**Background**

Restaurants lose staff time to carrying dishes between kitchen and table. Owners who buy through catering equipment dealers want a waiter robot: a wheeled figure with a head, a body and two arms that hold a tray. It brings a dish, speaks to the guest, and goes back once the dish is taken. We are a small builder of service machines and will make 120 a year. It is a middle-priced product.

**Goals**

- Carry 20 kg of dishes on a tray of at least 400 x 300 mm, 700 to 900 mm above the floor, within a seated guest's reach.
- Travel at 0.5 m/s in service, and reach 0.8 m/s on a clear run.
- Find its way by the 50 mm magnetic floor tape and 125 kHz floor markers that restaurants already have.
- Know by itself when the guest has lifted the dish.
- Stop before it reaches a person, stop if its base is touched in front or behind, and stop on an emergency button within 0.3 m from service speed.
- Run 10 hours on a charge at 24 V and a mean of 48 W, and recharge in 6 hours.

**Constraints**

- Height 1,400 mm. Mass about 60 kg, so that two people can lift it into a van.
- It passes an aisle of 700 mm and turns on the spot within a circle of 1.3 m. The base is at most 600 mm across, to stay clear of chairs.
- Hard indoor floors with slopes up to 3 degrees and tile lips up to 2 mm.
- Fully laden, it must not fall over when a guest leans on the tray's front edge with 150 N.
- Food and drink will be spilt on it, and it is wiped down daily.
- The battery must come out without taking the body apart.
- We have nobody trained to laminate glass fibre, and this volume cannot repay steel moulds for large shells.

**Design reasoning**

**A load held out in front**

The tray's middle has to stand ahead of the body, here 345 mm ahead of the turning centre. The 20 kg (196 N) then puts 68 N m into the body. A guest leaning with 150 N on the front edge, 520 mm out, adds 78 N m. The frame is sized for the sum, 146 N m. The robot comes to about 69 kg empty and 89 kg laden. I estimate the laden centre of mass 49 mm ahead of the axle and 432 mm up. Tipping forward governs the layout.

**Six wheels, two of them sprung**

Two driven wheels on the centre line turn the robot on the spot. With a single castor behind them it would drop on its face as soon as it was loaded, so four castors stand round the axle. Six rigid wheels would leave the driven pair hanging at a tile lip, so one set needs springs.

Sprung castors are the worse choice. A full tray adds about 305 N to the front pair, which would sink 12 mm on springs of 12.6 N/mm. Rigid castors carry the body, and the driven wheels slide 8 mm up and down.

Two springs press on each drive: 12.6 N/mm x 10 mm = 126 N, and with the drive's own 56 N about 182 N a wheel. Stronger springs would grip better, but they also lift the rear castors, which keep only about 112 N when laden.

**Ballast or a bigger base**

Twelve 8 mm steel plates, 16.6 kg together, lie 156 mm behind the axle under the battery. The alternative is no ballast and a base at the full 600 mm. The laden centre of mass then moves to 96 mm ahead, and the margin about the front castors is (196 - 96) mm x 708 N = 71 N m. With ballast and the smaller base it is (158 - 49) mm x 871 N = 95 N m. I take the plates; the mass stays open until they can come out for a lift.

Eight aluminium posts hang 6 mm above the floor under the chassis rim, outside the castors' wheel contacts. When a guest leans hard, the robot nods and lands on them. On plain posts it would nod about 7 degrees, and with the dishes at the front of the tray, facing down 3 degrees, it would go over at 170 - 47 = 123 N. So the two front posts have toes that reach 15 mm further out, under the skirt, and it nods about 5 degrees. The toes' tips stand 66 mm ahead of the front castors' contacts: a 3 degree rise takes 3.5 of the 6 mm, and a 2 mm lip at its foot leaves 0.5 mm.

**Driving torque**

Up 3 degrees at 0.5 m/s2, 89 kg needs 46 + 45 N, and about 17 N for rolling: 108 N, or 4.0 N m a wheel. A 100 W motor of 0.32 N m through a 20:1 right-angle gearbox gives 0.32 x 20 x 0.8 = 5.1 N m, and twice that at the peak. At 2,550 rpm the 150 mm wheel runs at 1 m/s. The motors stand upright so that both fit between the wheels.

A 2 mm lip under the front castors takes 394 N x 0.43 = 168 N. The tyres grip with 364 N x 0.6 = 218 N.

Each wheel sits on a C45 axle in two 6202 bearings. At the top of the spring travel the wheel load is 283 N, and the outer bearing sees 283 x 49.5 / 17 = 824 N, which is light for its size. Full sideways grip would nearly double that, still under half its static rating of 3.7 kN. A milled carrier slides on two hardened 12 mm rods in ball bushings. Plain bushes at the same spacing would lose about a third of the springs' push to friction (2 x 0.2 x 41 / 46), since the wheel pushes 41 mm to one side of the rods.

Spring-applied brakes hold 2 x 0.2 x 20 / 0.075 = 107 N; a 3 degree slope pulls with 46 N.

**Arms that do not move**

Jointed shoulders would each have to hold 34 N m under a full tray, from the battery or by a brake. The tray needs only one height, so the arms are covers over a fixed steel frame: a 40 x 40 x 3 column, a 30 mm square shoulder bar and two bent 25 x 25 x 2 tubes. With all 146 N m on one arm, the tube sees 146 / 1.18 cm3 = 124 MPa at its bolt holes, about half the yield of S235. The column sees 46 MPa at its cable hole.

**Feeling the dish leave**

The tray rests on two 20 kg bar load cells, one in each hand. With the whole payload at one side of the flat floor, one cell carries 86% of it, 169 N, plus its share of the tray. An overload screw over each arm tube, set at 0.15 mm, is meant to catch more than that. It does not catch the forward bending from a guest's lean, which the cells must take; both are to be tested. The tray carrier has slots, so that it can be screwed down without straining the cells. They allow 4 mm sideways, so the hands leave 5 mm on their outer side; with 3 mm the carrier could rest against a hand and falsify the weight.

**Seeing and stopping**

Ten infrared rangers look out from the base window, under the skirt, under the tray and down through the visor. Two strip sensors and a marker reader hang 37 mm above the floor.

The base shell floats on four rubber mounts and is itself the bumper, with a switch in front and one behind. It trips after 1.5 mm and lands on the posts after 4 mm, before a switch bottoms. The switches, the stop button and the charging socket's contact feed one safety relay. The motors brake first, at 1 m/s2, and 1.2 s later the contactor drops and the spring brakes close.

**Shells for 120 a year**

Laminating is ruled out, and so are injection moulds of this size. Base, torso, head and arm shells are rotationally moulded in PA6, 3 to 5 mm thick, and routed. Battery door, hatch, head lid, front panel and tray are vacuum formed ABS. Hands, caps and the control pod are sintered in PA12 and painted, with no tooling. Moulded shells scatter in size, so the front panel and visor sit on elastic beads. Nylon also swells, so the torso's floor has radial slots. The frame is laser-cut sheet, sawn tube and turned bar.

**Power and cables**

10 h x 48 W = 480 Wh, or 20 Ah at 24 V. Aged to 80%, a lithium pack of that size would last only 8 h, so it has 20 / 0.8 = 25 Ah. Its 35 cells of 5 Ah, 21.7 mm thick and 70 g each, take 152 x 109 mm of the 170 x 125 mm case and 2.5 of its 4 kg. At 5 A it charges in 5 h. Motor leads stay in the base, with slack for the spring travel. The loom rises through holes in the decks to the main board behind the column. Head cables run inside the column and arm leads inside the arm tubes, each to a plug, so head and arms are wired on the bench.

**Building and servicing**

The chassis plate takes castors, posts and sensors, then the weights, battery clamp, pillars and decks. The two drives go in from below and can leave the same way. Column, base shell, torso, arms, tray and head follow. The battery slides out through the rear door after six screws, four in the door and two in the bar behind it; the drivers' plugs face the same door, and a hatch opens on the board.

**Check against the brief**

- Payload 20 kg: met in calculation. The arm tube sees 124 of 235 MPa even with a guest leaning, and the tray carrier's 26 x 6 mm tongue, under the payload alone, 169 N x 82 mm / 156 mm3 = 89 MPa, under half its yield; with a lean on top it is to be tested.
- Tray: met, 450 x 350 mm, at 783 mm on its mat. The flat part is only 310 x 210 mm; the buyer has yet to say whether that is enough, or the rim must be narrower. The far edge lies 350 mm behind the front one, and a seated guest's reach to it is to be tested.
- Speed: met empty, 1 m/s, and in service, 0.5 m/s; laden, 0.8 m/s is missed.
- Tape and markers, and noticing the lifted dish: provided for; to be tested.
- Stopping before a person: 0.2 s to react and braking take 0.23 m from 0.5 m/s. Dark clothing is the doubtful case; to be tested.
- Touch in front or behind: provided for; to be tested. From 0.5 m/s it rolls on 0.13 m after the touch while the shell gives only 4 mm, so it pushes a leg along: the force has to be measured, and a softer skirt or a lower speed near people chosen by it. The toes work no switch, and reach 228 - 222 = 6 mm beyond the skirt's rim: a shoe's tip that fits under the rim, 53 mm up, meets them unsensed. There only the rangers can stop the robot in time, which is to be tested with shoes, and the toes' fronts need a contact edge of their own. A push from the side is not sensed, nor is a touch on the tray, which is missed. The tray's front and sides need a soft contact edge wired to the safety relay, thick enough at the sides to trip before the hands strike, which stand 248 - 225 = 23 mm further out; its push is to be tested. Its hold on the thin rim, its corners and the way of its lead past the load cell have to be worked out.
- Emergency stop: 0.13 m from 0.5 m/s plus the relay's delay; met in calculation on the level. Laden and facing downhill it nods and loses some grip, so that case is to be tested.
- 10 h at 24 V and 48 W: met in calculation, with 600 Wh new and 480 Wh when aged to 80%, which leaves no reserve; that the robot draws no more than 48 W isn't shown, and has to be measured. Charging: 5 h at a steady 5 A; whether the slower end of the charge fits into the sixth hour is to be tested.
- Height: met, 1,400 mm. Width: met, 540 mm at the shoulders. Base: met, 527 mm. Turning circle: met, 1.13 m.
- Mass: missed, about 69 kg against 60. The ballast is the price of standing firm, and whether a lift without it will do is still to be asked of the buyer. The plates must be made to come out by the rear door before a lift, after the 4 kg battery that lies on them, which leaves 69 - 17 - 4 = 48 kg; without them the drives must stay dead, so the battery goes back last. How they come out has to be worked out: they are 256 mm wide and the door's opening 236 mm, and the clamp's screws stand behind its tabs, out of reach from the door.
- Slopes and lips: each met on even, dry floors. A laden start against a 2 mm lip on a 3 degree rise takes nearly all the grip, and is to be tested. The toes clear that lip by only 0.5 mm, less what the castors' tyres give under the load, so whether they strike it is to be tested too. If both driven wheels droop 8 mm into a dip, grip falls to 97 N, less than the 108 N for a laden start uphill: the laden ramp must come down from 0.5 to 0.2 m/s2, which needs 46 + 18 + 17 = 81 N.
- Leaning guest: met in calculation for a steady lean; facing downhill, a sudden lean is to be tested. It goes over at about 320 N on the level. Facing down 3 degrees, once it has nodded, the centre of mass lies 112 mm behind the toes' tips and the tray's edge 0.41 m ahead of them: 871 N x 0.112 m / 0.41 m = 238 N. With the dishes at the front of the flat floor it is 196 N x 0.105 m / 0.41 m = 50 N less, or 188 N. Dishes may slide when it nods, so a rubber mat of 300 x 200 mm is glued to the tray's floor, to be tested with full cups.
- Spills and daily wiping: the hands drain and the load cells are potted; to be tested. The screen, buttons, charging socket and open speaker have no sealing grade yet, and need one first.
- Battery removal: met, 170 x 120 mm through an opening of 236 x 264 mm.
- Price: not costed; parts and moulds have to be priced for 120 a year before release.

Other weak spots: the 1 m/s2 stop just lifts the rear castors of a laden robot. If the castors hit a sill at over about 1 m/s when laden, it would fall, and facing down 3 degrees with the dishes at the front about 0.7 m/s is enough: laden, the drivers must keep to 0.5 m/s, but as programmed they still run to 1 m/s. To carry at 0.8 m/s the base must grow to 590 mm, which leaves 10 mm for the nylon to scatter and swell, with castors and posts 31 mm further out, and pass a sill test in that worst case. Its shell, skirt and door have to be drawn anew, and it adds about 4 kg. Lips of 3 mm can stop it when laden, and a sideways push of about 35 N m starts to rock it when empty.

The model that follows does not have the contact edges of tray and toes, the removable plates, the laden limits on speed and ramp, the sealing of screen, buttons, socket and speaker, and the wider base yet; all of them hold up its release.

design.py (build123d, millimetres) builds the pieces and their assembly, and ends with product, the parts list, where each made piece names the folder of its shop programs. Its other words: bodies: what moves as one, the first standing still; joins: how the copies of a body hold; joints: a tree, each at 0 in the pose drawn; stops: copies that meet at the end of a range; couples: gears, screws, belts and cables; rolls: how it runs on the floor; springs: their two ends; cables: drawn only; order: each copy with the way it comes from, and how far; show: about six seconds of the product at work; along: threaded on before the wire is fixed; carries: the load of its use; yearly: how many are made in a year; spec: the ratings, loads, sizes and flows of such a product; drives: what moves each axis; tools: tool points with their payload; unit: two parts of one bought reducer or screw. Part 1 of 4:

FILE: design.py
"""Restaurant waiter robot that follows a magnetic strip. It faces -y; its left hand is at +x."""

import functools
import math

from build123d import *


# ---------------------------------------------------------------- Fasteners
CLEAR = {3: 3.4, 4: 4.5, 5: 5.5, 6: 6.6, 8: 9}
SMALL_SCREW, SMALL_PILOT = 2.9, 2.3  # thread-forming
INSERT_HOLE, CLINCH_HOLE = {3: 4, 4: 5}, 5.4  # brass heat-set inserts, and M4 self-clinching nuts
COVER_CLEAR, COVER_HEAD, COVER_SEAT = 3.6, 8.4, 4  # hole, counterbore, and the seat's height over the skin
WASHER_T, LEAD_IN = 1.6, 0.5
PANEL_THREAD = 22  # M22 x 1 in the standard 22.3 panel hole

# ---------------------------------------------------------------- Base shell and front panel
HEIGHT = 1400
SHELL_WALL, COVER_WALL, FORMED_WALL, BOND = 5, 3, 3.1, 0.05
SKIRT_Z = 53  # the castors' wheels swing under the rim
BASE_PROFILE = [(222, SKIRT_Z), (244, 95), (258, 150), (262, 205), (255, 272), (237, 345), (212, 430), (200, 466), (193, 487)]  # radius, height
RIM = [(0, 266), (12, 281), (25, 319), (40, 371), (60, 426), (80, 457), (105, 466)]  # degrees from the front, height; level behind
SKIRT_HOLE_R, SKIRT_CORNER = 217, 6
TAB_W, TAB_TIP_R, TAB_SCREW_R = 40, 190, 202
MOUNT_D, MOUNT_H, MOUNT_STUD, MOUNT_THREAD = 10, 10, 10, 4  # the shell floats on four rubber mounts and is the bumper
BUMPER, BUMPER_Y, BUMPER_PITCH, ROLLER_D, ROLLER_GAP = (28, 16, 10), 198, 22, 5, 0.5  # a switch in front and one behind feel the skirt
DOOR_Z, DOOR_HOLE, DOOR_SIZE, DOOR_PITCH, DOOR_SEAT = 288, (236, 264), (280, 300, 22), (258, 230), 2.75  # door to the battery and the drivers
SEAM_Z, SEAM_GAP = 432, 1
PANEL_W, PANEL_WALL, PANEL_Z = 370, 4, (250, SEAM_Z - SEAM_GAP)  # the lap behind the base shell
BEAD_T, BEAD_DROP = 1.5, (3, 25)  # elastic adhesive under the rim takes up the scatter of the shell's inner face
PANEL_DEPTH = SHELL_WALL + BEAD_T
WINDOW, WINDOW_Z, WINDOW_LIFT, WINDOW_PITCH = (84, 38, 2), 301, 1.5, (73, 27)
RANGER, RANGER_PITCH, RANGER_AT, SHELF, RANGER_HOLE = (44, 20, 16), 34, (17, 4.5), 7, (54, 32, 5)  # level, behind and above the window's middle

# ---------------------------------------------------------------- Torso
HIP_FRONT_R, HIP_BACK_R, HIP_BLEND = 205.5, 192.5, (48, 90)  # the back drops into the base shell
TORSO_ROWS = [  # height, half width, depth in front, depth behind, fullness in front, fullness behind
    (466, HIP_BACK_R, 195, HIP_BACK_R, 2, 2), (505, 185, 184, 183, 2, 2), (550, 173, 171, 167, 2, 2), (595, 163, 158, 152, 2.05, 2.05),
    (640, 156, 146, 139, 2.1, 2.1), (685, 152, 136, 128, 2.15, 2.15), (730, 151, 128, 120, 2.2, 2.2), (775, 152, 125, 116, 2.25, 2.3),
    (820, 157, 129, 114, 2.3, 2.4), (865, 165, 138, 115, 2.4, 2.5), (910, 170, 144, 117, 2.5, 2.6), (955, 171, 143, 118, 2.55, 2.6),
    (1000, 170, 135, 117, 2.55, 2.6), (1040, 167, 122, 112, 2.5, 2.5), (1072, 156, 108, 104, 2.35, 2.35), (1095, 125, 93, 92, 2.15, 2.15),
    (1112, 72, 72, 72, 2, 2), (1118, 36, 50, 50, 2, 2)]
NECK_Z, NECK_HOLE = 1108, 116
HIP_CORNER, HIP_HOLE, HIP_HOLE_Y, HIP_SLOT = 6, (210, 274, 50), 15, (18, 14)  # radial slots let the nylon swell
HIP_SCREWS = [(-30, 165), (30, 165), (-14, -136), (14, -136)]  # all from above, through the hatch and the speaker's opening
SHOULDER_HOLE, OPENING_CORNER = 80, 12
SPEAKER_Z, SPEAKER_HOLE, RING_D, RING_SCREW_R = 677, 106, 128, 58.5
SPEAKER_D, SPEAKER_SINK, SPEAKER_SCREW_R = 98, 13, 44.5
HATCH_Z, HATCH_HOLE, HATCH_SIZE, HATCH_PITCH = 600, (160, 200), (204, 236, 22), (182, 180)
POD_Z, POD_HOLE, POD_SIZE, POD_PITCH, POD_Y = 935, (166, 176), (224, 206), (184, 140), 134
SCREEN, SCREEN_BODY, SCREEN_PITCH, SCREEN_Z = (156, 104, 7), (134, 82, 26), (145, 93), 970
BUTTON_X, BUTTON_Z = 45, 878

# ---------------------------------------------------------------- Chassis, all of it
PLATE_R, PLATE_Z, PLATE_T = 213, 70, 8
PLATE_TOP = PLATE_Z + PLATE_T
PILLAR_R, PILLAR_ANGLES, PILLAR_AF, PILLAR_STUD, PILLAR_THREAD = 165, (40, 140, 220, 320), 17, 16, 18
DECK_R, LOWER_Z, LOWER_T, UPPER_T = 186, 311, 4, 8  # the lower deck clears the battery clamp on the tallest stack of coated counterweights
LOWER_WINDOW, LOWER_WINDOW_Y, UPPER_WINDOW, UPPER_WINDOW_X, VENT, VENT_Y = (200, 110, 20), -30, (70, 80, 20), 128, (110, 36), -92
LOWER_TOP, UPPER_Z = LOWER_Z + LOWER_T, SEAM_Z - UPPER_T
BRACKET_W, BRACKET_T = 24, 3
CASTOR_R, CASTOR_ANGLES = 193, (-66, -114, 56, 124)  # as far out as their forks can swing inside the skirt
CASTOR_STEM, CASTOR_HEX, CASTOR_D, CASTOR_TRAIL = (10, 15), (22, 4), 50, 18  # the stems screw into the plate, so a castor is changed from below
POST_R, POST_ANGLES, POST_D, POST_GAP, POST_CHAMFER, POST_RECESS = 203, (-82, -98, -20, -160, 20, 160, 82, 98), 20, 6, 1.5, (14, 11)  # anti-tip posts, clear of the floor
TOES, TOE = 2, (15, 18)  # the first two posts stand in front, and have toes: reach, thickness
STRIP_SENSOR, STRIP_Y, STRIP_PITCH = (170, 22, 23), (-95, 64), 150
READER, READER_Y, READER_PITCH = (80, 36, 23), -60, 64
SPACER_D, SPACER_BORE, SPACER_H = 11, 5.3, 10
FLOOR_RANGERS, RANGER_POST = [(168, -95, 0), (-168, -95, 0), (190, 0, 90), (-190, 0, -90), (0, 170, 180)], (8, 32)  # place and turn: they look out under the skirt
BATTERY, BATTERY_Y, FELT, MAT = (170, 125, 120), 140, (80, 56, 2), (170, 82, 4)  # it slides out backward between felt pads, through the door
BATTERY_PLUG, BATTERY_PLUG_AT, FUSE, FUSE_Z = (24, 14, 12), (58, 40), (40, 20, 14), 44  # its plug and the main fuse face the door
WEIGHTS, WEIGHT_W, WEIGHT_Y, WEIGHT_HOLE, WEIGHT_CHAMFER = 12, 256, 110, 14, 22  # plates that balance a full tray
BED_Z = PLATE_TOP + WEIGHTS * PLATE_T
BATTERY_Z, CLAMP_H = BED_Z + MAT[2], MAT[2] + BATTERY[2] + FELT[2]
CLAMP_T, CLAMP_W, CLAMP_Y, CLAMP_SCREW_X, CLAMP_LIP = 2, 64, 128, 101, (104, 44)
CLAMP_TAB_X, CLAMP_TAB_Y, CLAMP_TAB_Z, CLAMP_NUT_X, BATTERY_BAR_W = 115, 38, (10, 112), 104, 30
PAD, PAD_GAP, PAD_Z = (100, 16, 6), 4, 95  # the bar squeezes the battery against the clamp's lip, between two pads
LIP_Y, BATTERY_BAR_H = BATTERY_Y - BATTERY[1] / 2 - PAD_GAP - CLAMP_Y, BATTERY_Y + BATTERY[1] / 2 + PAD_GAP - CLAMP_Y - CLAMP_TAB_Y
RISER, MOTOR_WAY, SENSOR_WAY, WAY_D = (84, 62), (61, -118), (0, -135), 34  # holes for the cables
DRIVER, DRIVER_AT, CONVERTER, CONVERTER_AT = (84, 70, 36), (56, 375), (58, 50, 22), (50, 130)
DRIVER_PLUGS, PLUG_H, PLUG_OUT = {"motor": (28, 24), "encoder": (50, 14), "supply": (70, 18), "bus": (89, 12)}, 12, 18  # distance from the robot's middle, width
HANGER_W, HANGER_Y, HANGER_Z, HANGER_SCREW = 228, (89, 116), 340, (95, 105)  # the drivers hang under the upper deck, with their plugs toward the door
RAIL_Y, RAIL_LENGTH, RAIL_PITCH, RAIL_H = 106, 180, 162, 7.5  # EN 60715 top-hat rail, 35 wide
MODULE, MODULE_X = (17.8, 80, 70), {"diode": 63, "charge": 45, "contactor": 27, "breaker": 9, "minus": -9, "plus": -27, "control": -45, "relay": -63}

# ---------------------------------------------------------------- Drive, along its axle from the robot's middle
WHEEL_D, WHEEL_W, TRACK, RATIO = 150, 40, 300, 20
AXLE_Z, TRAVEL = WHEEL_D / 2, 8
AXLE_D, AXLE_SLIP, COLLAR_D, AXLE_THREAD = 15, 14.97, 20, 14
KEY, KEY_DEPTH = (25, 5, 5), 3  # DIN 6885 A 5 x 5 x 25
BEARING_D, BEARING_W, BEARING_GAP = 35, 11, 6  # 6202
AXLE_SEAT, BEARING_SEAT = 15.01, 34.99  # k6 and M7
CLIP, CLIP_GROOVE = (19, 1), (14.3, 1.1)  # DIN 471 15 x 1
PILOT_GAP, OUTPUT_GAP = 0.5, 2.5  # the gearbox seats on its flange, and its hollow shaft floats on the key
GEARBOX_X, GEARBOX_Y, GEARBOX_Z, GEARBOX_PITCH = (30, 92), 35, (-35, 50), (50, 44)
MOTOR_X, MOTOR_D, MOTOR_TOP, BRAKE_TOP, ENCODER_TOP = 61, 57, 140, 170, 190
CARRIER_X, CARRIER_Y, CARRIER_Z, CARRIER_LIP, LIP_D = (GEARBOX_X[1], 126), (34, 70), (-32, 90), 3, 30
CARRIER_CORNER, COUNTERBORE = 9, (11, 8)
BEARING_X = [CARRIER_X[1] - CARRIER_LIP - BEARING_W - k * (BEARING_W + BEARING_GAP) for k in (0, 1)]
COLLAR_X = (CARRIER_X[1] - CARRIER_LIP, (TRACK - WHEEL_W) / 2)
HUB_END = COLLAR_X[1] + 34
AXLE_X, KEY_X = (GEARBOX_X[0], HUB_END - 1), (66, 146)
END_WASHER = (24, 3)
ROD_X, ROD_Y, ROD_D, ROD_LENGTH, ROD_STUDS, RELIEF = sum(CARRIER_X) / 2, 55, 12, 143, (20, 16), (6.4, 2.5)
ROD_SPIGOT, ROD_FLATS, SPIGOT_HOLE = 5, (10, 10), 8.03  # the flats take a spanner while the nuts are tightened
BUSH_BORE, BUSH_D, BUSH_LENGTH, BUSH_GAP, BUSH_SPACER_D, ROD_WAY = 12.06, 21, 30, 16, 20.8, 13  # two LM12UU a rod, in an H7 bore
SEAT_D, SEAT_SPIGOT, SEAT_FLANGE, BUSH_DEPTH = 21.04, 3.8, (27, 2), 80
BUFFER_D, BUFFER_T = 19, 4
ROD_FOOT, FOOT_CHAMFER, FOOT_SCREW_Y = (30, 44, 96), 9, 86  # each drive drops out below on its two feet
DOWEL, DOWEL_HOLE, DOWEL_PITCH, DOWEL_Y = (4, 14), 4.1, 20, 81  # they keep the toe under 0.2 degrees, and let the rods settle to the carrier's pitch
LUG_Z = PLATE_Z + BUFFER_T + TRAVEL - AXLE_Z
SPRING_Z, ROD_TOP = AXLE_Z + CARRIER_Z[1] + SEAT_FLANGE[1], PLATE_Z + ROD_LENGTH
SPRING_D, SPRING_WIRE, SPRING_COILS, SPRING_FREE = 26, 2.8, 8, 56  # 6.3 N/mm each: 125 N a wheel, on top of the drive's own 56 N; stiff enough to prop the body
SPRING_FITTED = ROD_TOP - SPRING_Z
CAP_FLANGE, CAP_BORE, CAP_SLEEVE, STUD_HOLE = (28, 4), 12.2, SPRING_FITTED - TRAVEL - BUFFER_T, 8.5

# ---------------------------------------------------------------- Frame
COLUMN, BAR, TUBE_WALL, TUBE_CORNER = 40, 30, 3, 4
ARM, ARM_WALL, ARM_CORNER = 25, 2, 3
SLEEVE_D, SLEEVE_HOLE, SLEEVE_NIP = 11.9, 12, 0.1  # sleeves carry the bolts' pull across the hollow tubes
FOOT, FOOT_PITCH, FLANGE_T = 126, 100, 8
BAR_Z, BAR_BOLT_X = 1022, 36
COLUMN_Z = (SEAM_Z + FLANGE_T, BAR_Z - BAR / 2 - FLANGE_T)
HEAD_PLATE, END_PLATE, ARM_BOLT_PITCH = (100, 52), (40, 70), 48
NECK_FOOT, NECK_TUBE_D, NECK_WALL, NECK_SCREW_Z = (100, 40, 6), 30, 4, 1130
NECK_TUBE_Z = BAR_Z + BAR / 2 + NECK_FOOT[2]
LOOM_D, LOOM_Z, ARM_WAY_D, LEAD_WAY_D = 20, 760, 16, 12
INLINE_PLUG, ARM_PLUG_Z, HEAD_PLUG_X = (18, 14, 7), 1034, 36  # under each shoulder cap, and behind the head's lid
RACK, RACK_Z, RACK_SCREWS = (196, 210, 3), 620, [(x, z) for z in (535, 714) for x in (-10, 10)]
BOARD, BOARD_Z, STANDOFF = (170, 120, 1.6), 640, 8
BOARD_POSTS = [(-80, -55), (0, -55), (80, -55), (-64, 0), (64, 0), (0, 40), (-80, 55), (80, 55)]
VOICE, VOICE_AT, RECEIVER, RECEIVER_AT = (50, 36, 20), (-55, 540), (36, 26, 14), (48, 540)
SOCKETS = {  # on the main board, seen from the hatch: place, turn, JST series (VH the supply, XH the 24 V loads and the bus, PH the 5 V units and the charger's contact, latching XA the stop button and the bumper)
    "supply": (-76, -36, 90, "VH"), "left brake": (-76, -18, 90, "XH"), "drivers": (-76, 0, 90, "XH"), "base ranger": (-76, 18, 90, "PH"), "power button": (-76, 35, 90, "XH"),
    "contactor": (76, -36, 90, "XH"), "right brake": (76, -18, 90, "XH"), "front strip": (76, 0, 90, "XH"), "rear strip": (76, 18, 90, "XH"), "reader": (76, 36, 90, "XH"),
    "left arm": (-60, 52, 0, "PH"), "face": (-38, 52, 0, "XH"), "screen": (-20, 52, 0, "XH"), "charger": (0, 52, 0, "PH"), "stop": (16, 52, 0, "XA"),
    "camera": (36, 52, 0, "PH"), "right arm": (60, 52, 0, "PH"), "voice": (46, -52, 0, "PH"), "receiver": (-44, -52, 0, "PH"),
    "left floor ranger": (-24, -53, 0, "PH"), "rear ranger": (13, -53, 0, "PH"), "right floor ranger": (27, -53, 0, "PH"),
    "left side ranger": (-58, -53, 0, "PH"), "right side ranger": (60, -53, 0, "PH"), "bumper": (14, 41, 0, "XA"), "stop relay": (48, 8, 0, "XH")}

# ---------------------------------------------------------------- Arms, about the elbow
ARM_X, ELBOW_Z, SHOULDER_Z, CAP_R, CAP_Z = 214, 754, 1018, 56, 980
ELBOW_R, ELBOW_BEND, WRIST_Y, WRIST_R, LIMB_CORNER = 39, 75, 292, 30, 6
UPPER_ARM = [(ELBOW_R, 0), (40, 60), (41, 150), (40.5, CAP_Z - ELBOW_Z)]  # radius, height
FOREARM = [(ELBOW_R, 0), (42, 65), (38, 170), (WRIST_R, WRIST_Y)]  # radius, reach
HAND_ROWS = [  # reach, inward, half width, underside, top, fullness
    (WRIST_Y, 0, WRIST_R, -WRIST_R, WRIST_R, 2), (318, 0, 32, -27, 31, 2.1), (348, 0, 34, -22, 32, 2.1), (382, 0, 34, -14, 32, 2.1),
    (415, 1, 31, -1, 32, 2.1), (446, 3, 25, 13, 33, 2.1), (468, 5, 16, 23, 35, 2), (478, 6, 6, 30, 35, 2)]
TUBE_HOLE, CAP_HOLE, CAP_GAP, WRIST_NOTCH = (ARM + 0.8, ARM + 0.8, 3.2), 56, 3, (11, 7)
ARM_TOP, ARM_END = BAR_Z + END_PLATE[1] / 2 - ELBOW_Z, 345
HAND_SCREW_Y, SHELL_SEAT, DRAIN_Y, DRAIN_D = 336, 6, 299, 5
CELL, CELL_HOLES, CELL_THREADS, SHIM = (12.7, 80), (5, 20, 60, 75), (5, 5, 4, 4), (15, 28, 4)  # 80 mm bar load cell
CELL_Z = ARM_WALL - ARM / 2 + SHIM[2]

# ---------------------------------------------------------------- Tray
TRAY_W, TRAY_D, TRAY_Y, TRAY_T = 450, 350, -345, 4.4
TRAY_RIM, TRAY_SLOPE, TRAY_CORNER, TRAY_FILLET = 70, 20, 8, 10
TRAY_MAT = (300, 200, 2)  # keeps the dishes in place when the robot nods
TRAY_SCREW_X, TRAY_SCREW_Y = 181, (-342, -392)
CARRIER_T, CARRIER_AT = 6, sum(TRAY_SCREW_Y) / 2
CARRIER_BREAK = 0.3  # its cut edges are broken, since fingers reach under the tray
TRAY_CARRIER_Z = ELBOW_Z + CELL_Z + CELL[0] + SPACER_H
TRAY_Z = TRAY_CARRIER_Z + CARRIER_T + TRAY_T
CELL_Y = CARRIER_AT + sum(CELL_HOLES[2:]) / 2
PRONG_W, PRONG_ROOT, PRONG_LENGTH, PRONG_BEND, TONGUE_W, OVERLOAD_Y, OVERLOAD_GAP = 16, 132, 40, 8, 26, 29, 0.15  # each overload screw is set by feeler gauge over the coated arm tube, and locked
CELL_PAD, CELL_SLOT, SLOT_PLATE = (24, 53, 3), (12, 6), (16, 28, 3)  # the slots let each load cell lie 4 to either side and 1 fore or aft, unstrained
TRAY_RANGERS = [(side * 100, 64) for side in (1, -1)]
RANGER_MARGIN, RANGER_KNEE, RANGER_REACH, RANGER_DIP = 6, 11, 12, 15  # a bracket dips each tray ranger, so that it looks out under the carrier and the tray

# ---------------------------------------------------------------- Neck and head, about the head's middle
NECK_TOP, NECK_R, NECK_GAP = 1152, (76, 71), 1.5
NECK_MOUTH, NECK_SLOT = 112, (22, 12)  # the head ends just above the mouth, with 6 free all round; the warm air leaves there
HEAD_A, HEAD_B, HEAD_WALL = 137, 127, 4
HEAD_Z = HEIGHT - HEAD_B
VISOR_T, VISOR_LEDGE, VISOR_GAP, VISOR_GLUE = 2.4, 8, 1.5, 1.8  # it is set flush in a moulded rebate, on an elastic bead; gap and bead take up the moulding's scatter
REBATE = VISOR_T + VISOR_GLUE
VISOR_EDGE = [(0, 59), (108, 41), (109, 0), (100, -41), (0, -56)]
EAR_R, EAR_SEAT, EAR_X = 53, 123, 150
EAR_PEG = 8
LID_Y, LID_HOLE, LID_SCREW_Y = 76, (102, 94), 83
HUB_FLANGE, HUB_BOSS, HUB_BORE, HUB_PITCH, NECK_WAY = (70, 6), (42, 34), 30.3, 41, 22
FACE_Y, FACE_FOOT, FACE_STEM, FACE_KNEE, FACE_TOP = -59, NECK_TOP - HEAD_Z + HEAD_WALL, 54, -31, 56  # the bracket behind the visor
CAMERA_TONGUE, LEDGE_X, LEDGE_Z, LEDGE_LENGTH, LEDGE_DIP = 42, (26, 75), 41, 36, 28
HEAD_RANGER_AT, HEAD_RANGER_TURN = (50, 25), 18  # two rangers look down through the visor, ahead of the tray's edge and its corners
SOUND_ANGLE, SOUND_HOLE, MICROPHONE = 33, 3, (14, 8)  # under the chin
DISPLAY, DISPLAY_Z, DISPLAY_PITCH, CAMERA_Z, CAMERA_PITCH, LEAD_WAY_Z = (128, 64, 12), -10, (110, 46), 40, 26, -58

UP = (Align.CENTER, Align.CENTER, Align.MIN)
DOWN = (Align.CENTER, Align.CENTER, Align.MAX)


# ================================================================ Flowing bodies
def polar(radius, degrees):
    return radius * math.cos(math.radians(degrees)), radius * math.sin(math.radians(degrees))


def corners(width, height):
    return [(x * width / 2, y * height / 2) for y in (-1, 1) for x in (-1, 1)]


def rear_seat(z, y):
    """A plane that faces the rear, for a screw at that height."""
    return Plane((0, y, z), x_dir=(-1, 0, 0), z_dir=(0, 1, 0))


def oval(half, front, back, n_front=2, n_back=2, count=32):
    """Points round a section: n = 2 is an ellipse, more is fuller."""
    points = []
    for k in range(count):
        c, s = polar(1, 45 + 360 * k / count)
        deep, n = (back, n_back) if s > 0 else (front, n_front)
        reach = (abs(c) ** n + abs(s) ** n) ** (-1 / n)
        points.append((half * reach * c, deep * reach * s))
    return points


def hoop(points):
    return Wire([Edge.make_spline([Vector(p) for p in points], periodic=True, parameters=list(range(len(points) + 1)))])


def moved_in(profile, depth, count=16):
    """A spline through (radius, height) points, moved inward by depth and run on past both ends."""
    side = Edge.make_spline([Vector(*p) for p in profile])
    points = [side @ (k / count) + (side % (k / count)).rotate(Axis.Z, 90) * depth for k in range(count + 1)]
    return [(p.X, p.Y) for p in (points[0] - (side % 0) * 15, *points, points[-1] + (side % 1) * 15)]


def spun(profile):
    """The solid that a spline through (radius, height) points sweeps about z."""
    with BuildPart() as part:
        with BuildSketch(Plane.XZ):
            with BuildLine():
                side = Spline(*profile)
                Polyline(side @ 1, (0, profile[-1][1]), (0, profile[0][1]), side @ 0)
            make_face()
        revolve(axis=Axis.Z)
    return part.part.rotate(Axis.Z, 90)


@functools.cache
def base_body(depth=0):
    """The base as it leaves the mould, shut at both ends, or the room that lies depth inside it."""
    with BuildPart() as part:
        add(spun(moved_in(BASE_PROFILE, depth) if depth else BASE_PROFILE))
        if depth:
            split(bisect_by=Plane.XY.offset(SKIRT_Z + depth), keep=Keep.TOP)
            split(bisect_by=Plane.XY.offset(BASE_PROFILE[-1][1] - depth), keep=Keep.BOTTOM)
        else:
            fillet(part.edges().filter_by(GeomType.CIRCLE), SKIRT_CORNER)
    return part.part


def base_wall(outer_depth, inner_depth, side):
    """Half a turn of the wall between two depths under the base's skin, in front (-1) or behind (1)."""
    outer, inner = (moved_in(BASE_PROFILE, depth) for depth in (outer_depth, inner_depth))
    with BuildPart() as wall:
        with BuildSketch(Plane.XZ):
            with BuildLine():
                Spline(*outer)
                Spline(*inner)
                Line(outer[0], inner[0])
                Line(outer[-1], inner[-1])
            make_face()
        revolve(axis=Axis.Z, revolution_arc=side * 180)
    return wall.part.transform_geometry(Matrix())


@functools.cache
def door_screws():
    hits = (max(base_body().find_intersection_points(Axis((x, 0, DOOR_Z + z), (0, 1, 0))), key=lambda hit: hit[0].Y) for x, z in corners(*DOOR_PITCH))
    return [Plane(point, x_dir=Vector(0, 0, 1).cross(normal), z_dir=normal) for point, normal in hits]


@functools.cache
def rim_curve():
    return Edge.make_spline([Vector(*p) for p in RIM], tangents=[Vector(1, 0), Vector(1, 0)], parameters=[a for a, _ in RIM], scale=False)


def rim_height(degrees):
    """Height of the base shell's rim, so many degrees from the front."""
    return rim_curve().geom_adaptor().Value(min(abs((degrees + 180) % 360 - 180), RIM[-1][0])).Y()


def rim_surface():
    inner, outer = (hoop([(*polar(r, a + 90), rim_height(a + 180)) for a in range(0, 360, 5)]).edge() for r in (150, 290))
    return Face.make_surface_from_curves(inner, outer)


def hip_ring():
    points = []
    for x, y in oval(1, 1, 1):
        blend = min(max((math.degrees(math.acos(-y)) - HIP_BLEND[0]) / (HIP_BLEND[1] - HIP_BLEND[0]), 0), 1)
        radius = HIP_FRONT_R + (HIP_BACK_R - HIP_FRONT_R) * blend * blend * (3 - 2 * blend)
        points.append((radius * x, radius * y, SEAM_Z))
    return points


@functools.cache
def torso_skin():
    return Solid.make_loft([hoop(hip_ring()), *(hoop([(x, y, z) for x, y in oval(*row)]) for z, *row in TORSO_ROWS)])


@functools.cache
def torso_layer(depth, rings=36, count=32):
    """The body that lies depth inside the torso's skin, or outside it if depth is negative."""
    face, loops = max(torso_skin().faces(), key=lambda f: f.area), []
    for i in range(rings + 1):
        points = [face.position_at(k / count, i / rings) - face.normal_at(k / count, i / rings) * depth for k in range(count)]
        level = sum(p.Z for p in points) / count
        loops.append(hoop([(p.X, p.Y, level if i in (0, rings) else p.Z) for p in points]))
    return Solid.make_loft(loops)


@functools.cache
def torso_body(depth=0):
    """The torso as it leaves the mould, or the room that lies depth inside it."""
    with BuildPart() as part:
        add(torso_layer(depth) if depth else torso_skin())
        split(bisect_by=Plane.XY.offset(NECK_Z - depth), keep=Keep.BOTTOM)
        if depth:
            split(bisect_by=Plane.XY.offset(SEAM_Z + depth), keep=Keep.TOP)
        fillet(part.faces().filter_by(GeomType.PLANE).sort_by(Axis.Z)[0].edges(), max(HIP_CORNER - depth, 1.5))
    return part.part


@functools.cache
def on_torso(x, z, side):
    """Where the skin lies at x and z, in front (-1) or behind (1): a plane whose z points outward."""
    point, normal = max(torso_skin().find_intersection_points(Axis((x, 0, z), (0, side, 0))), key=lambda hit: side * hit[0].Y)
    return Plane(point, x_dir=Vector(0, 0, 1).cross(normal), z_dir=normal)


def speaker_seat():
    return on_torso(0, SPEAKER_Z, -1)


@functools.cache
def window_seat():
    """The flat that the sensor window lies on."""
    point, normal = min(base_body(PANEL_DEPTH).find_intersection_points(Axis((0, 0, WINDOW_Z), (0, -1, 0))), key=lambda hit: hit[0].Y)
    return Plane(point + normal * WINDOW_LIFT, x_dir=(1, 0, 0), z_dir=normal)


def ranger_seat():
    return Pos(window_seat().origin + (0, *RANGER_AT))


def window_inserts():
    """Where each window screw meets the front panel, sunk so that the insert's rim stays under the slope."""
    seats = [Plane(window_seat() * Pos(*spot)) for spot in corners(*WINDOW_PITCH)]
    depths = [min((point - seat.origin).length for point, _ in base_body(PANEL_DEPTH).find_intersection_points(Axis(seat.origin, -seat.z_dir))) for seat in seats]
    return [seat.offset(-depth - 0.4) for seat, depth in zip(seats, depths)]


def pillar_spots():
    return [polar(PILLAR_R, angle) for angle in PILLAR_ANGLES]


def hip_slots():
    return [Rot(0, 0, angle) * Pos(PILLAR_R, 0) for angle in PILLAR_ANGLES]


def torso_screws():
    """The places of the screws that hold the speaker ring, the hatch and the control pod."""
    ring = [on_torso(x, SPEAKER_Z + z, -1) for x, z in (polar(RING_SCREW_R, a) for a in (45, 135, 225, 315))]
    hatch = [on_torso(x, HATCH_Z + z, 1) for x, z in corners(*HATCH_PITCH)]
    pod = [on_torso(x, POD_Z + z, 1) for x, z in corners(*POD_PITCH)]
    return ring, hatch, pod


@functools.cache
def head_body(depth=0):
    with BuildPart() as part:
        with BuildSketch(Plane.XZ):
            Ellipse(HEAD_A - depth, HEAD_B - depth)
            Rectangle(HEAD_A + 10, 2 * HEAD_A, align=(Align.MIN, Align.CENTER), mode=Mode.INTERSECT)
        revolve(axis=Axis.Z)
    return part.part.rotate(Axis.Z, 90)


def visor_outline(grow=0):
    crown, brow, temple, cheek, chin = VISOR_EDGE
    other = lambda p: (-p[0], p[1])
    with BuildSketch() as sketch:
        with BuildLine():
            ThreePointArc(other(brow), crown, brow)
            ThreePointArc(brow, temple, cheek)
            ThreePointArc(cheek, chin, other(cheek))
            ThreePointArc(other(cheek), other(temple), other(brow))
        make_face()
        if grow:
            offset(amount=grow, kind=Kind.INTERSECTION)
        fillet(sketch.vertices(), max(8 + grow, 6))
    return sketch.sketch


def skirt_opening():
    with BuildSketch() as sketch:
        Circle(SKIRT_HOLE_R)
        for angle in PILLAR_ANGLES:
            with Locations(Rot(0, 0, angle) * Pos(TAB_TIP_R, 0)):
                Rectangle(40, TAB_W, align=(Align.MIN, Align.CENTER), mode=Mode.SUBTRACT)
        fillet(sketch.vertices(), 6)
    return sketch.sketch


def visor_prism(grow):
    with BuildPart() as part:
        with BuildSketch(Plane.XZ.offset(30)):
            add(visor_outline(grow))
        extrude(amount=HEAD_A)
    return part.part


def rebate_funnel(depth, count=96):
    """A funnel through the side of the visor's rebate, square to the skin, or through the 30 degree step that this leaves depth further in."""
    outline, a, b, inner, outer = visor_outline(VISOR_GAP).wire(), HEAD_A - VISOR_T, HEAD_B - VISOR_T, [], []
    edge = [Vector(x, -a * math.sqrt(1 - (x / a) ** 2 - (z / b) ** 2), z) for x, z, _ in (outline @ (k / count) for k in range(count))]
    for before, spot, after in zip(edge[-1:] + edge, edge, edge[1:] + edge):
        normal = Vector(spot.X / a ** 2, spot.Y / a ** 2, spot.Z / b ** 2).normalized()
        across = normal.cross(after - before).normalized()
        foot, way = spot - normal * (VISOR_GLUE + 2.1 * depth), normal + across * math.copysign(math.tan(math.radians(30 if depth else 0)), across.Y)
        inner.append(foot - way)
        outer.append(foot + way * 10)
    sections = [(p.X / 2, -30, p.Z / 2) for p in inner], inner, outer, [(p.X, -HEAD_A - 5, p.Z) for p in outer]
    return Solid.make_loft([hoop(points) for points in sections], ruled=True)


def head_moulding(depth=0):
    """The head as it leaves the mould, flat on the neck and sunk for the visor, or the room that lies depth inside it."""
    rebate = rebate_funnel(depth) - head_body(depth + REBATE)
    with BuildPart() as part:
        add(head_body(depth))
        add(rebate, mode=Mode.SUBTRACT)
        split(bisect_by=Plane.XY.offset(NECK_TOP - HEAD_Z + depth), keep=Keep.TOP)
    return part.part


def lid_screws():
    """Planes on the back of the head."""
    size, seats = math.sqrt(1 - (LID_SCREW_Y / HEAD_A) ** 2), []
    for x, z in (polar(size, angle) for angle in (45, 135, 225, 315)):
        seats.append(Plane((x * HEAD_A, LID_SCREW_Y, z * HEAD_B), z_dir=(x / HEAD_A, LID_SCREW_Y / HEAD_A ** 2, z / HEAD_B)))
    return seats


def sound_seat():
    """A plane on the underside of the head that faces inward."""
    down, forward = polar(1, SOUND_ANGLE)
    return Plane((0, -forward * HEAD_A, -down * HEAD_B), x_dir=(1, 0, 0), z_dir=(0, forward / HEAD_A, down / HEAD_B))


def limb_moulding(profile, depth=0):
    """A limb along z, shut by the elbow's ball below and a flat on top, or the room that lies depth inside it."""
    ball, top = ELBOW_R - depth, profile[-1][1] - depth
    with BuildPart() as part:
        with BuildSketch(Plane.XZ):
            with BuildLine():
                RadiusArc((ball, 0), (0, -ball), ball)
                side = Spline(*((r - depth, min(z, top)) for r, z in profile))
                Polyline(side @ 1, (0, top), (0, -ball))
            make_face()
        revolve(axis=Axis.Z)
        fillet(part.faces().filter_by(GeomType.PLANE)[0].edges(), LIMB_CORNER - depth)
    return part.part


def tray_body(depth=0, reach=0):
    """All that lies above the tray's top face, or above a face depth under it; the floor's top is z = 0."""
    slope = math.radians(TRAY_SLOPE)
    grow, rise = depth * math.tan(slope / 2), (TRAY_RIM + 20 + reach) * math.tan(slope)
    width, length = TRAY_W - 2 * TRAY_RIM + 2 * grow, TRAY_D - 2 * TRAY_RIM + 2 * grow
    with BuildPart() as part:
        with BuildSketch(Plane.XY.offset(-depth)):
            Rectangle(width, length)
        with BuildSketch(Plane.XY.offset(rise - depth)):
            Rectangle(width + 2 * rise / math.tan(slope), length + 2 * rise / math.tan(slope))
        loft(ruled=True)
        fillet(part.edges().group_by(Axis.Z)[0] + part.edges().group_by(Axis.Z)[1], TRAY_FILLET + depth)
    return part.part


def tray_screws():
    """Planes on the tray's sloping rim, in the tray's own coordinates."""
    high = (TRAY_SCREW_X - TRAY_W / 2 + TRAY_RIM) * math.tan(math.radians(TRAY_SLOPE))
    return [Plane(Pos(side * TRAY_SCREW_X, y - TRAY_Y, high) * Rot(0, -side * TRAY_SLOPE, 0)) for side in (1, -1) for y in TRAY_SCREW_Y]


# ================================================================ Shells and covers
def make_base_shell():
    above_rim = Solid.extrude(rim_surface(), (0, 0, 250))
    with BuildPart() as part:
        add(base_body())
        add(base_body(SHELL_WALL), mode=Mode.SUBTRACT)
        add(above_rim, mode=Mode.SUBTRACT)
        with Locations((0, 0, SEAM_Z)):
            Cylinder(170, 100, align=UP, mode=Mode.SUBTRACT)
        with BuildSketch(Plane.XY.offset(SKIRT_Z - 1)):  # floor opening with four tabs
            add(skirt_opening())
            with Locations(*(polar(TAB_SCREW_R, a) for a in PILLAR_ANGLES)):
                Circle(INSERT_HOLE[4] / 2)
        extrude(amount=SHELL_WALL + 2, mode=Mode.SUBTRACT)
        with BuildSketch(Plane.XZ):
            with Locations((0, DOOR_Z)):
                RectangleRounded(*DOOR_HOLE, OPENING_CORNER)
        extrude(amount=-300, mode=Mode.SUBTRACT)
        with Locations(*door_screws()):
            Cylinder(INSERT_HOLE[3] / 2, 3 * SHELL_WALL, mode=Mode.SUBTRACT)
    return part.part


def make_battery_door():
    """Opens on the battery, its fuse, the drivers and the converters"""
    with BuildPart() as part:
        add(base_wall(-DOOR_SEAT, -0.1, 1))
        with BuildSketch(Plane.XZ):
            with Locations((0, DOOR_Z)):
                RectangleRounded(*DOOR_SIZE)
        extrude(amount=-300, mode=Mode.INTERSECT)
        with Locations(*door_screws()):
            Cylinder(COVER_CLEAR / 2, 12, mode=Mode.SUBTRACT)
    return part.part


def make_front_panel():
    with BuildPart() as part:
        add(base_wall(PANEL_DEPTH, PANEL_DEPTH + PANEL_WALL, -1))
        with BuildSketch(Plane.XZ):
            with Locations((0, sum(PANEL_Z) / 2)):
                Rectangle(PANEL_W, PANEL_Z[1] - PANEL_Z[0])
            with Locations((0, WINDOW_Z)):
                RectangleRounded(*RANGER_HOLE, mode=Mode.SUBTRACT)
        extrude(amount=300, mode=Mode.INTERSECT)
        with Locations(*(window_seat() * Pos(*spot) for spot in corners(*WINDOW_PITCH))):
            Cylinder(INSERT_HOLE[3] / 2, 15, align=DOWN, mode=Mode.SUBTRACT)
    return part.part


def make_panel_bead():
    """The adhesive between the base shell and the front panel, along the rim"""
    top, low = BEAD_DROP
    band = Solid.extrude(rim_surface().translate((0, 0, -low)), (0, 0, low - top))
    with BuildPart() as part:
        add(base_wall(SHELL_WALL, PANEL_DEPTH, -1))
        with Locations((0, 0, sum(PANEL_Z) / 2)):
            Box(PANEL_W - 2 * top, 600, PANEL_Z[1] - PANEL_Z[0] - 2 * top, mode=Mode.INTERSECT)
        add(band, mode=Mode.INTERSECT)
    return part.part


def make_sensor_frame():
    """Lies on the round panel, gives the window a flat, and carries the ranger on a level shelf."""
    local = window_seat().location.inverse()
    shelf = local * ranger_seat()
    with BuildPart() as part:
        with BuildSketch():
            RectangleRounded(*WINDOW[:2], 1.5)
            with Locations(*corners(*WINDOW_PITCH)):
                Circle(CLEAR[3] / 2, mode=Mode.SUBTRACT)
            with Locations((0, RANGER_AT[1] - RANGER[2] / 2)):
                RectangleRounded(RANGER[0] - 8, RANGER[2], 3, mode=Mode.SUBTRACT)
        extrude(amount=-8)
        add(local * base_body(PANEL_DEPTH - BOND), mode=Mode.SUBTRACT)
        with Locations(shelf * Pos(0, 5, 0)):
            Box(RANGER[0], RANGER_AT[0] + 5, SHELF, align=(Align.CENTER, Align.MAX, Align.MIN))
        split(bisect_by=Plane.XY, keep=Keep.BOTTOM)
        with Locations(*(shelf * Pos(*spot) for spot in sides(RANGER_PITCH / 2, 0))):
            Cylinder(SMALL_PILOT / 2, SHELF, align=UP, mode=Mode.SUBTRACT)
    return part.part


def make_sensor_window():
    with BuildPart() as part:
        with BuildSketch():
            RectangleRounded(*WINDOW[:2], 1.5)
            with Locations(*corners(*WINDOW_PITCH)):
                Circle(CLEAR[3] / 2, mode=Mode.SUBTRACT)
        extrude(amount=WINDOW[2])
    return part.part


def make_torso():
    screws, speaker = [seat for seats in torso_screws() for seat in seats], speaker_seat().origin
    with BuildPart() as part:
        add(torso_body())
        add(torso_body(SHELL_WALL), mode=Mode.SUBTRACT)
        with BuildSketch(Plane.XY.offset(SEAM_Z - 1)):  # floor opening; the pillars' screw heads locate it
            with Locations((0, HIP_HOLE_Y)):
                RectangleRounded(*HIP_HOLE)
            with Locations(*HIP_SCREWS):
                Circle(CLEAR[6] / 2)
            with Locations(*hip_slots()):
                SlotOverall(*HIP_SLOT)
        extrude(amount=SHELL_WALL + 2, mode=Mode.SUBTRACT)
        with Locations((0, 0, NECK_Z)):
            Cylinder(NECK_HOLE / 2, 30, mode=Mode.SUBTRACT)
        with BuildSketch(Plane.YZ):
            with Locations((0, BAR_Z)):
                Circle(SHOULDER_HOLE / 2)
        extrude(amount=200, both=True, mode=Mode.SUBTRACT)
        with BuildSketch(Plane.XZ):  # hatch and control pod
            with Locations((0, HATCH_Z)):
                RectangleRounded(*HATCH_HOLE, OPENING_CORNER)
            with Locations((0, POD_Z)):
                RectangleRounded(*POD_HOLE, OPENING_CORNER)
        extrude(amount=-220, mode=Mode.SUBTRACT)
        with Locations(Pos(speaker) * Rot(90, 0, 0)):
            Cylinder(SPEAKER_HOLE / 2, 70, mode=Mode.SUBTRACT)
        with Locations(*screws):
            Cylinder(INSERT_HOLE[3] / 2, 20, mode=Mode.SUBTRACT)
    return part.part


def make_speaker_ring():
    seat, screws = speaker_seat(), torso_screws()[0]
    with BuildPart() as skin:
        with Locations(seat):
            Cylinder(RING_D / 2, 50)
            Cylinder(SPEAKER_D / 2, 50, mode=Mode.SUBTRACT)
        add(torso_layer(-0.1), mode=Mode.INTERSECT)
    with BuildPart() as part:
        with Locations(seat):
            Cylinder(RING_D / 2, 2 * SPEAKER_SINK)
        with Locations(seat.offset(-SPEAKER_SINK)):
            Cylinder(RING_D / 2, 8, align=DOWN)
            Cylinder(SPEAKER_D / 2, 9, align=DOWN, mode=Mode.SUBTRACT)
        add(torso_layer(-COVER_SEAT), mode=Mode.INTERSECT)
        add(skin.part, mode=Mode.SUBTRACT)
        with Locations(seat.offset(-SPEAKER_SINK)):
            Cone(40, 44, 20, align=UP, mode=Mode.SUBTRACT)
            with Locations(*(polar(SPEAKER_SCREW_R, a) for a in (45, 135, 225, 315))):
                Cylinder(SMALL_PILOT / 2, 8.5, align=UP, mode=Mode.SUBTRACT)
        with Locations(*screws):
            Cylinder(COVER_CLEAR / 2, 12, mode=Mode.SUBTRACT)
        with Locations(*(screw.offset(COVER_SEAT / 2) for screw in screws)):
            Cylinder(3.3, 6, align=UP, mode=Mode.SUBTRACT)
    return part.part


def make_hatch():
    """Closed service hatch over the board and the rail"""
    with BuildPart() as part:
        with BuildSketch(Plane.XZ):
            with Locations((0, HATCH_Z)):
                RectangleRounded(*HATCH_SIZE)
        extrude(amount=-220)
        add(torso_layer(-COVER_WALL - 0.1), mode=Mode.INTERSECT)
        add(torso_layer(-0.1), mode=Mode.SUBTRACT)
        with Locations(*torso_screws()[1]):
            Cylinder(COVER_CLEAR / 2, 12, mode=Mode.SUBTRACT)
    return part.part


POD_FACE = Plane((0, POD_Y, 0), x_dir=(-1, 0, 0), z_dir=(0, 1, 0))


def make_control_pod():
    """Carries the touch screen, the stop button, the power button and the charging socket"""
    screws = torso_screws()[2]
    with BuildPart() as room:
        with BuildSketch(POD_FACE.offset(-COVER_WALL)):
            with Locations((0, POD_Z)):
                RectangleRounded(POD_SIZE[0] - 2 * COVER_WALL, POD_SIZE[1] - 2 * COVER_WALL, 19)
        extrude(amount=-80)
        with Locations(*screws):
            Cylinder(7, 90, mode=Mode.SUBTRACT)
    with BuildPart() as part:
        with BuildSketch(POD_FACE):
            with Locations((0, POD_Z)):
                RectangleRounded(*POD_SIZE, 22)
        extrude(amount=-60)
        fillet(part.faces().sort_by(Axis.Y)[-1].edges(), 4)
        add(room.part, mode=Mode.SUBTRACT)
        add(torso_layer(-0.1), mode=Mode.SUBTRACT)
        with BuildSketch(POD_FACE):
            with Locations((0, SCREEN_Z)):
                Rectangle(SCREEN_BODY[0] + 1, SCREEN_BODY[1] + 1)
                with Locations(*corners(*SCREEN_PITCH)):
                    Circle(CLEAR[3] / 2)
            with Locations(*((x, BUTTON_Z) for x in (-BUTTON_X, 0, BUTTON_X))):
                Circle(PANEL_THREAD / 2 + 0.15)
        extrude(amount=-COVER_WALL, mode=Mode.SUBTRACT)
        with Locations(*screws):
            Cylinder(COVER_CLEAR / 2, 12, mode=Mode.SUBTRACT)
        with Locations(*(screw.offset(COVER_SEAT) for screw in screws)):
            Cylinder(COVER_HEAD / 2, 60, align=UP, mode=Mode.SUBTRACT)
    return part.part


def make_neck_collar():
    (low, high), top, wall, spigot = NECK_R, NECK_TOP - NECK_GAP - NECK_Z, COVER_WALL, NECK_HOLE / 2 - 0.5
    mouth = NECK_MOUTH / 2
    with BuildPart() as part:
        with BuildSketch(Plane.XZ.shift_origin((0, 0, NECK_Z))) as section:
            Polygon((spigot - wall, -7), (spigot - 1, -7), (spigot, -6), (spigot, 0), (low, 0), (high, top), (mouth, top), (mouth, top - wall),
                    (high - wall, top - wall), (low - wall, wall), (spigot - wall, wall), align=None)
            fillet(section.vertices().filter_by(lambda v: abs(v.X - high) < 0.1), 2)
        revolve(axis=Axis.Z)
        with BuildSketch(rear_seat(NECK_SCREW_Z, 0)):  # way to the neck screw
            SlotOverall(*NECK_SLOT, rotation=90)
        extrude(amount=low, mode=Mode.SUBTRACT)
    return part.part


def make_head():
    floor, screws = NECK_TOP - HEAD_Z, lid_screws()
    with BuildPart() as part:
        add(head_moulding())
        add(head_moulding(HEAD_WALL), mode=Mode.SUBTRACT)
        add(visor_prism(-VISOR_LEDGE), mode=Mode.SUBTRACT)
        with BuildSketch(Plane.XZ):
            Ellipse(*LID_HOLE)
        extrude(amount=-HEAD_A, mode=Mode.SUBTRACT)
        with BuildSketch(Plane.XY.offset(floor - 1)):
            Circle(NECK_WAY / 2)
            with Locations(*corners(HUB_PITCH, HUB_PITCH)):
                Circle(CLEAR[4] / 2)
        extrude(amount=HEAD_WALL + 2, mode=Mode.SUBTRACT)
        with Locations(sound_seat()):
            Cylinder(SOUND_HOLE / 2, 3 * HEAD_WALL, mode=Mode.SUBTRACT)
        with Locations(Plane.YZ):
            Cylinder(EAR_PEG / 2, 2 * HEAD_A + 2, mode=Mode.SUBTRACT)
        with Locations(*screws):
            Cylinder(INSERT_HOLE[3] / 2, 12, align=DOWN, mode=Mode.SUBTRACT)
    return part.part


def make_head_lid():
    """The back of the head"""
    screws = lid_screws()
    with BuildPart() as part:
        add(head_body(-FORMED_WALL - BOND))
        add(head_body(-BOND), mode=Mode.SUBTRACT)
        split(bisect_by=rear_seat(0, LID_Y), keep=Keep.TOP)
        with Locations(*screws):
            Cylinder(COVER_CLEAR / 2, 12, mode=Mode.SUBTRACT)
    return part.part


def make_visor():
    with BuildPart() as part:
        add(head_body())
        add(head_body(VISOR_T), mode=Mode.SUBTRACT)
        add(visor_prism(0), mode=Mode.INTERSECT)
    return part.part


def make_visor_bead():
    """The adhesive between the rebate's floor and the visor"""
    with BuildPart() as part:
        add(head_body(VISOR_T))
        add(head_body(REBATE), mode=Mode.SUBTRACT)
        add(visor_prism(-1), mode=Mode.INTERSECT)
        add(visor_prism(1 - VISOR_LEDGE), mode=Mode.SUBTRACT)
    return part.part

def make_ear_cap():
    high, edge, wall = EAR_X - EAR_SEAT, 6, COVER_WALL
    with BuildPart() as part:
        with BuildSketch(Plane.XZ):
            with BuildLine():
                Polyline((EAR_R, edge), (EAR_R, 0), (EAR_R - wall, 0), (EAR_R - wall, edge - 1))
                Spline((EAR_R - wall, edge - 1), (EAR_R * 0.72, high * 0.62), (5, high - wall - 0.3), tangents=[(-0.4, 1), (-1, 0.06)])
                Polyline((5, high - wall - 0.3), (5, 0), (0, 0), (0, high))
                Spline((EAR_R, edge), (EAR_R * 0.75, high * 0.72), (0, high), tangents=[(-0.4, 1), (-1, 0)])
            make_face()
        revolve(axis=Axis.Z)
        add(Plane.YZ.offset(EAR_SEAT).location.inverse() * head_body(-BOND), mode=Mode.SUBTRACT)
        with Locations((0, 0, HEAD_A - EAR_SEAT)):
            Cone(EAR_PEG / 2 - 0.6, EAR_PEG / 2, 12)
    return part.part


def make_left_shoulder_cap():
    middle, seat = Vector(ARM_X, 0, SHOULDER_Z), Plane((ARM_X, ARM / 2 + SHELL_SEAT, BAR_Z), z_dir=(0, 1, 0))

    def ball(radius, floor):
        with BuildPart() as body:
            with BuildSketch(Plane.XZ):
                with BuildLine():
                    RadiusArc((radius, 0), (0, -radius), radius)
                    Polyline((0, -radius), (-85, -radius - 2), (-85, 0), (radius, 0))
                make_face()
            revolve(axis=Axis.X)
            split(bisect_by=Plane.XY.offset(floor - SHOULDER_Z), keep=Keep.TOP)
        return body.part.translate(middle)

    with BuildPart() as room:
        add(ball(CAP_R - COVER_WALL, CAP_Z + COVER_WALL))
        with Locations(seat.offset(0.1 - SHELL_SEAT)):
            Cylinder(7, CAP_R, align=UP, mode=Mode.SUBTRACT)
        with Locations((ARM_X, 0, CAP_Z - 1)):
            Cylinder(CAP_HOLE / 2, 9, align=UP)
            Box(90, END_PLATE[0] + 4, 9, align=(Align.MAX, Align.CENTER, Align.MIN))
    with BuildPart() as part:
        add(ball(CAP_R, CAP_Z))
        add(room.part, mode=Mode.SUBTRACT)
        add(torso_layer(-CAP_GAP), mode=Mode.SUBTRACT)
        with Locations(seat):
            Cylinder(CLEAR[4] / 2, 20, mode=Mode.SUBTRACT)
            Cylinder(COVER_HEAD / 2, CAP_R, align=UP, mode=Mode.SUBTRACT)
    return part.part


def make_right_shoulder_cap():
    with BuildPart() as part:
        add(make_left_shoulder_cap())
        mirror(about=Plane.YZ, mode=Mode.REPLACE)
    return part.part


MITRE = Plane((0, 0, BOND / 2), x_dir=(1, 0, 0), z_dir=(0, 1, 1))


def arm_shell(profile):
    """A limb's shell, mitred at the elbow; its flat end sits on the arm tube."""
    with BuildPart() as part:
        add(limb_moulding(profile))
        add(limb_moulding(profile, COVER_WALL), mode=Mode.SUBTRACT)
        split(bisect_by=MITRE, keep=Keep.TOP)
        with BuildSketch(Plane.XY.offset(profile[-1][1])):
            RectangleRounded(*TUBE_HOLE)
        extrude(amount=-2 * COVER_WALL, mode=Mode.SUBTRACT)
    return part.part


def make_upper_arm():
    return arm_shell(UPPER_ARM)


def make_forearm():
    return arm_shell(FOREARM)


def hand_body(rows, depth):
    sections = [[(x - inward, -reach, z + (low + top) / 2) for x, z in oval(half - depth, *[(top - low) / 2 - 1.1 * depth] * 2, n, n, 24)]
                for reach, inward, half, low, top, n in rows]
    return Solid.make_loft([hoop(points) for points in sections])


def make_left_hand():
    wrist, seat = Plane.XZ.offset(WRIST_Y), Plane((0, -HAND_SCREW_Y, -ARM / 2 - SHELL_SEAT), z_dir=(0, 0, -1))
    outside, inside = hand_body(HAND_ROWS, 0), hand_body(HAND_ROWS[:-2], COVER_WALL)
    with BuildPart() as room:
        add(inside)
        split(bisect_by=wrist.offset(COVER_WALL), keep=Keep.TOP)
        with Locations(seat.offset(0.1 - SHELL_SEAT)):
            Cylinder(6.5, 20, align=UP, mode=Mode.SUBTRACT)
    with BuildPart() as part:
        add(outside)
        add(room.part, mode=Mode.SUBTRACT)
        with BuildSketch(wrist):  # the wrist sits on the arm tube, and a notch passes the load cell's screws
            RectangleRounded(*TUBE_HOLE)
            with Locations((0, -ARM / 2)):
                Rectangle(*WRIST_NOTCH)
        extrude(amount=2 * COVER_WALL, both=True, mode=Mode.SUBTRACT)
        with BuildSketch(Plane.XY.offset(8)):  # the tray carrier passes free of the hand
            with Locations((16, CARRIER_AT + 1)):
                RectangleRounded(75, 80, 4, align=(Align.MAX, Align.CENTER))
        extrude(amount=40, mode=Mode.SUBTRACT)
        with Locations((0, -DRAIN_Y, -WRIST_R)):  # what is spilt into the hand runs out here
            Cylinder(DRAIN_D / 2, 4 * COVER_WALL, mode=Mode.SUBTRACT)
        with Locations(seat):
            Cylinder(CLEAR[4] / 2, 20, mode=Mode.SUBTRACT)
            Cylinder(COVER_HEAD / 2, 20, align=UP, mode=Mode.SUBTRACT)
    return part.part


def make_right_hand():
    with BuildPart() as part:
        add(make_left_hand())
        mirror(about=Plane.YZ, mode=Mode.REPLACE)
    return part.part


def make_tray_mat():
    with BuildPart() as part:
        with BuildSketch():
            RectangleRounded(*TRAY_MAT[:2], 10)
        extrude(amount=TRAY_MAT[2])
    return part.part


def make_tray():
    screws = tray_screws()
    with BuildPart() as part:
        add(tray_body(TRAY_T))
        add(tray_body(0, 10), mode=Mode.SUBTRACT)
        with BuildSketch():
            RectangleRounded(TRAY_W, TRAY_D, TRAY_CORNER)
        extrude(amount=60, both=True, mode=Mode.INTERSECT)
        with Locations(*screws):
            Cylinder(CLEAR[4] / 2, 20, mode=Mode.SUBTRACT)
    return part.part


# ================================================================ Chassis
def sides(x, y):
    return [(x, y), (-x, y)]


def castor_spots():
    return [polar(CASTOR_R, angle) for angle in CASTOR_ANGLES]


def post_spots():
    return [polar(POST_R, angle) for angle in POST_ANGLES]


def floor_ranger_screws():
    return [(x + u, y + v) for x, y, turn in FLOOR_RANGERS for u, v in (polar(side * RANGER_PITCH / 2, turn) for side in (1, -1))]


def floor_ranger_ways():
    return [(x, y) for x, y, _ in FLOOR_RANGERS[:-1]]


def bumper_screws():
    return corners(BUMPER_PITCH, 2 * BUMPER_Y)


def sensor_screws():
    return [p for y in STRIP_Y for p in sides(STRIP_PITCH / 2, y)] + sides(READER_PITCH / 2, READER_Y)


def rod_spots():
    return [(ROD_X, -ROD_Y), (ROD_X, ROD_Y), (-ROD_X, ROD_Y), (-ROD_X, -ROD_Y)]


def foot_screws():
    return [(x, math.copysign(FOOT_SCREW_Y, y)) for x, y in rod_spots()]


def foot_dowels():
    return [(x + side * DOWEL_PITCH / 2, math.copysign(DOWEL_Y, y)) for x, y in rod_spots() for side in (1, -1)]


def ear_screws(size, x, y):
    """The two screws of a boxed unit with a lug at each end."""
    return [(x + side * (size[0] / 2 + 5), y) for side in (1, -1)]


def unit_screws(size, at):
    """The four screws of a pair of boxed units."""
    return [p for spot in sides(*at) for p in ear_screws(size, *spot)]


def make_chassis_plate():
    with BuildPart() as part:
        with BuildSketch() as plate:
            Circle(PLATE_R)
            with Locations(*(Rot(0, 0, a) * Pos(TAB_TIP_R - 3, 0) for a in PILLAR_ANGLES)):  # the skirt's tabs pass here
                Rectangle(40, TAB_W + 6, align=(Align.MIN, Align.CENTER), mode=Mode.SUBTRACT)
            with Locations(*sides(TRACK / 2, 0)):
                Rectangle(WHEEL_W + 8, WHEEL_D + 10, mode=Mode.SUBTRACT)
            with Locations(*sides(GEARBOX_X[0] + 50, 0)):
                Rectangle(122, 2 * GEARBOX_Y + 8, mode=Mode.SUBTRACT)
            with Locations(*sides(ROD_X + 4, 0)):
                Rectangle(CARRIER_X[1] - CARRIER_X[0] + 16, 2 * CARRIER_Y[1] + 8, mode=Mode.SUBTRACT)
            fillet(plate.vertices(), 2.5)
            for spots, d in ((castor_spots(), CASTOR_STEM[0]), (sides(CLAMP_SCREW_X, CLAMP_Y), 6), (sensor_screws(), 5), (floor_ranger_screws() + bumper_screws(), 3), (foot_screws() + post_spots(), 8),
                             (foot_dowels(), DOWEL[0]), (pillar_spots(), CLEAR[8]), ([SENSOR_WAY], WAY_D), (floor_ranger_ways(), LEAD_WAY_D)):
                with Locations(*spots):
                    Circle(d / 2, mode=Mode.SUBTRACT)
        extrude(amount=PLATE_T)
    return part.part


def make_counterweight():
    with BuildPart() as part:
        with BuildSketch() as plate:
            with Locations((0, WEIGHT_Y)):
                Rectangle(WEIGHT_W, PLATE_R, align=(Align.CENTER, Align.MIN))
            Circle(PLATE_R, mode=Mode.INTERSECT)
            chamfer(plate.vertices().group_by(Axis.Y)[0], WEIGHT_CHAMFER)  # clear of the pillars
            fillet(plate.vertices(), 3)
            with Locations(*castor_spots()[2:]):  # room for the rear castors' stems
                Circle(WEIGHT_HOLE / 2, mode=Mode.SUBTRACT)
            with Locations(*sides(CLAMP_SCREW_X, CLAMP_Y)):
                Circle(CLEAR[6] / 2, mode=Mode.SUBTRACT)
        extrude(amount=PLATE_T)
    return part.part


def make_lower_deck():
    with BuildPart() as part:
        with BuildSketch():
            Circle(DECK_R)
            for spots, d in ((pillar_spots(), STUD_HOLE), (sides(*RISER) + sides(*MOTOR_WAY), WAY_D), (unit_screws(CONVERTER, CONVERTER_AT), CLINCH_HOLE)):
                with Locations(*spots):
                    Circle(d / 2, mode=Mode.SUBTRACT)
            with Locations((0, LOWER_WINDOW_Y)):
                RectangleRounded(*LOWER_WINDOW, mode=Mode.SUBTRACT)
        extrude(amount=LOWER_T)
    return part.part


def make_upper_deck():
    with BuildPart() as part:
        with BuildSketch():
            Circle(DECK_R)
            for spots, d in ((pillar_spots() + corners(FOOT_PITCH, FOOT_PITCH), CLEAR[8]), (sides(*RISER), WAY_D), (HIP_SCREWS, 6),
                             (sides(RAIL_PITCH / 2, RAIL_Y) + sides(*HANGER_SCREW), 5)):
                with Locations(*spots):
                    Circle(d / 2, mode=Mode.SUBTRACT)
            with Locations((0, VENT_Y)):  # warm air rises from the open floor to the neck
                SlotOverall(*VENT, mode=Mode.SUBTRACT)
            with Locations(*sides(UPPER_WINDOW_X, 0)):
                RectangleRounded(*UPPER_WINDOW, mode=Mode.SUBTRACT)
        extrude(amount=UPPER_T)
    return part.part


def turned(*profile):
    """A turned piece from its (diameter, height) points."""
    with BuildPart() as part:
        with BuildSketch(Plane.XZ):
            with BuildLine():
                Polyline(*((d / 2, z) for d, z in profile), close=True)
            make_face()
        revolve(axis=Axis.Z)
    return part.part


def stud(length):
    """An M8 stud's outline from its shoulder to its tip, with the thread's relief."""
    return [(RELIEF[0], 0), (RELIEF[0], RELIEF[1]), (8, RELIEF[1]), (8, length - 1), (6, length), (0, length)]
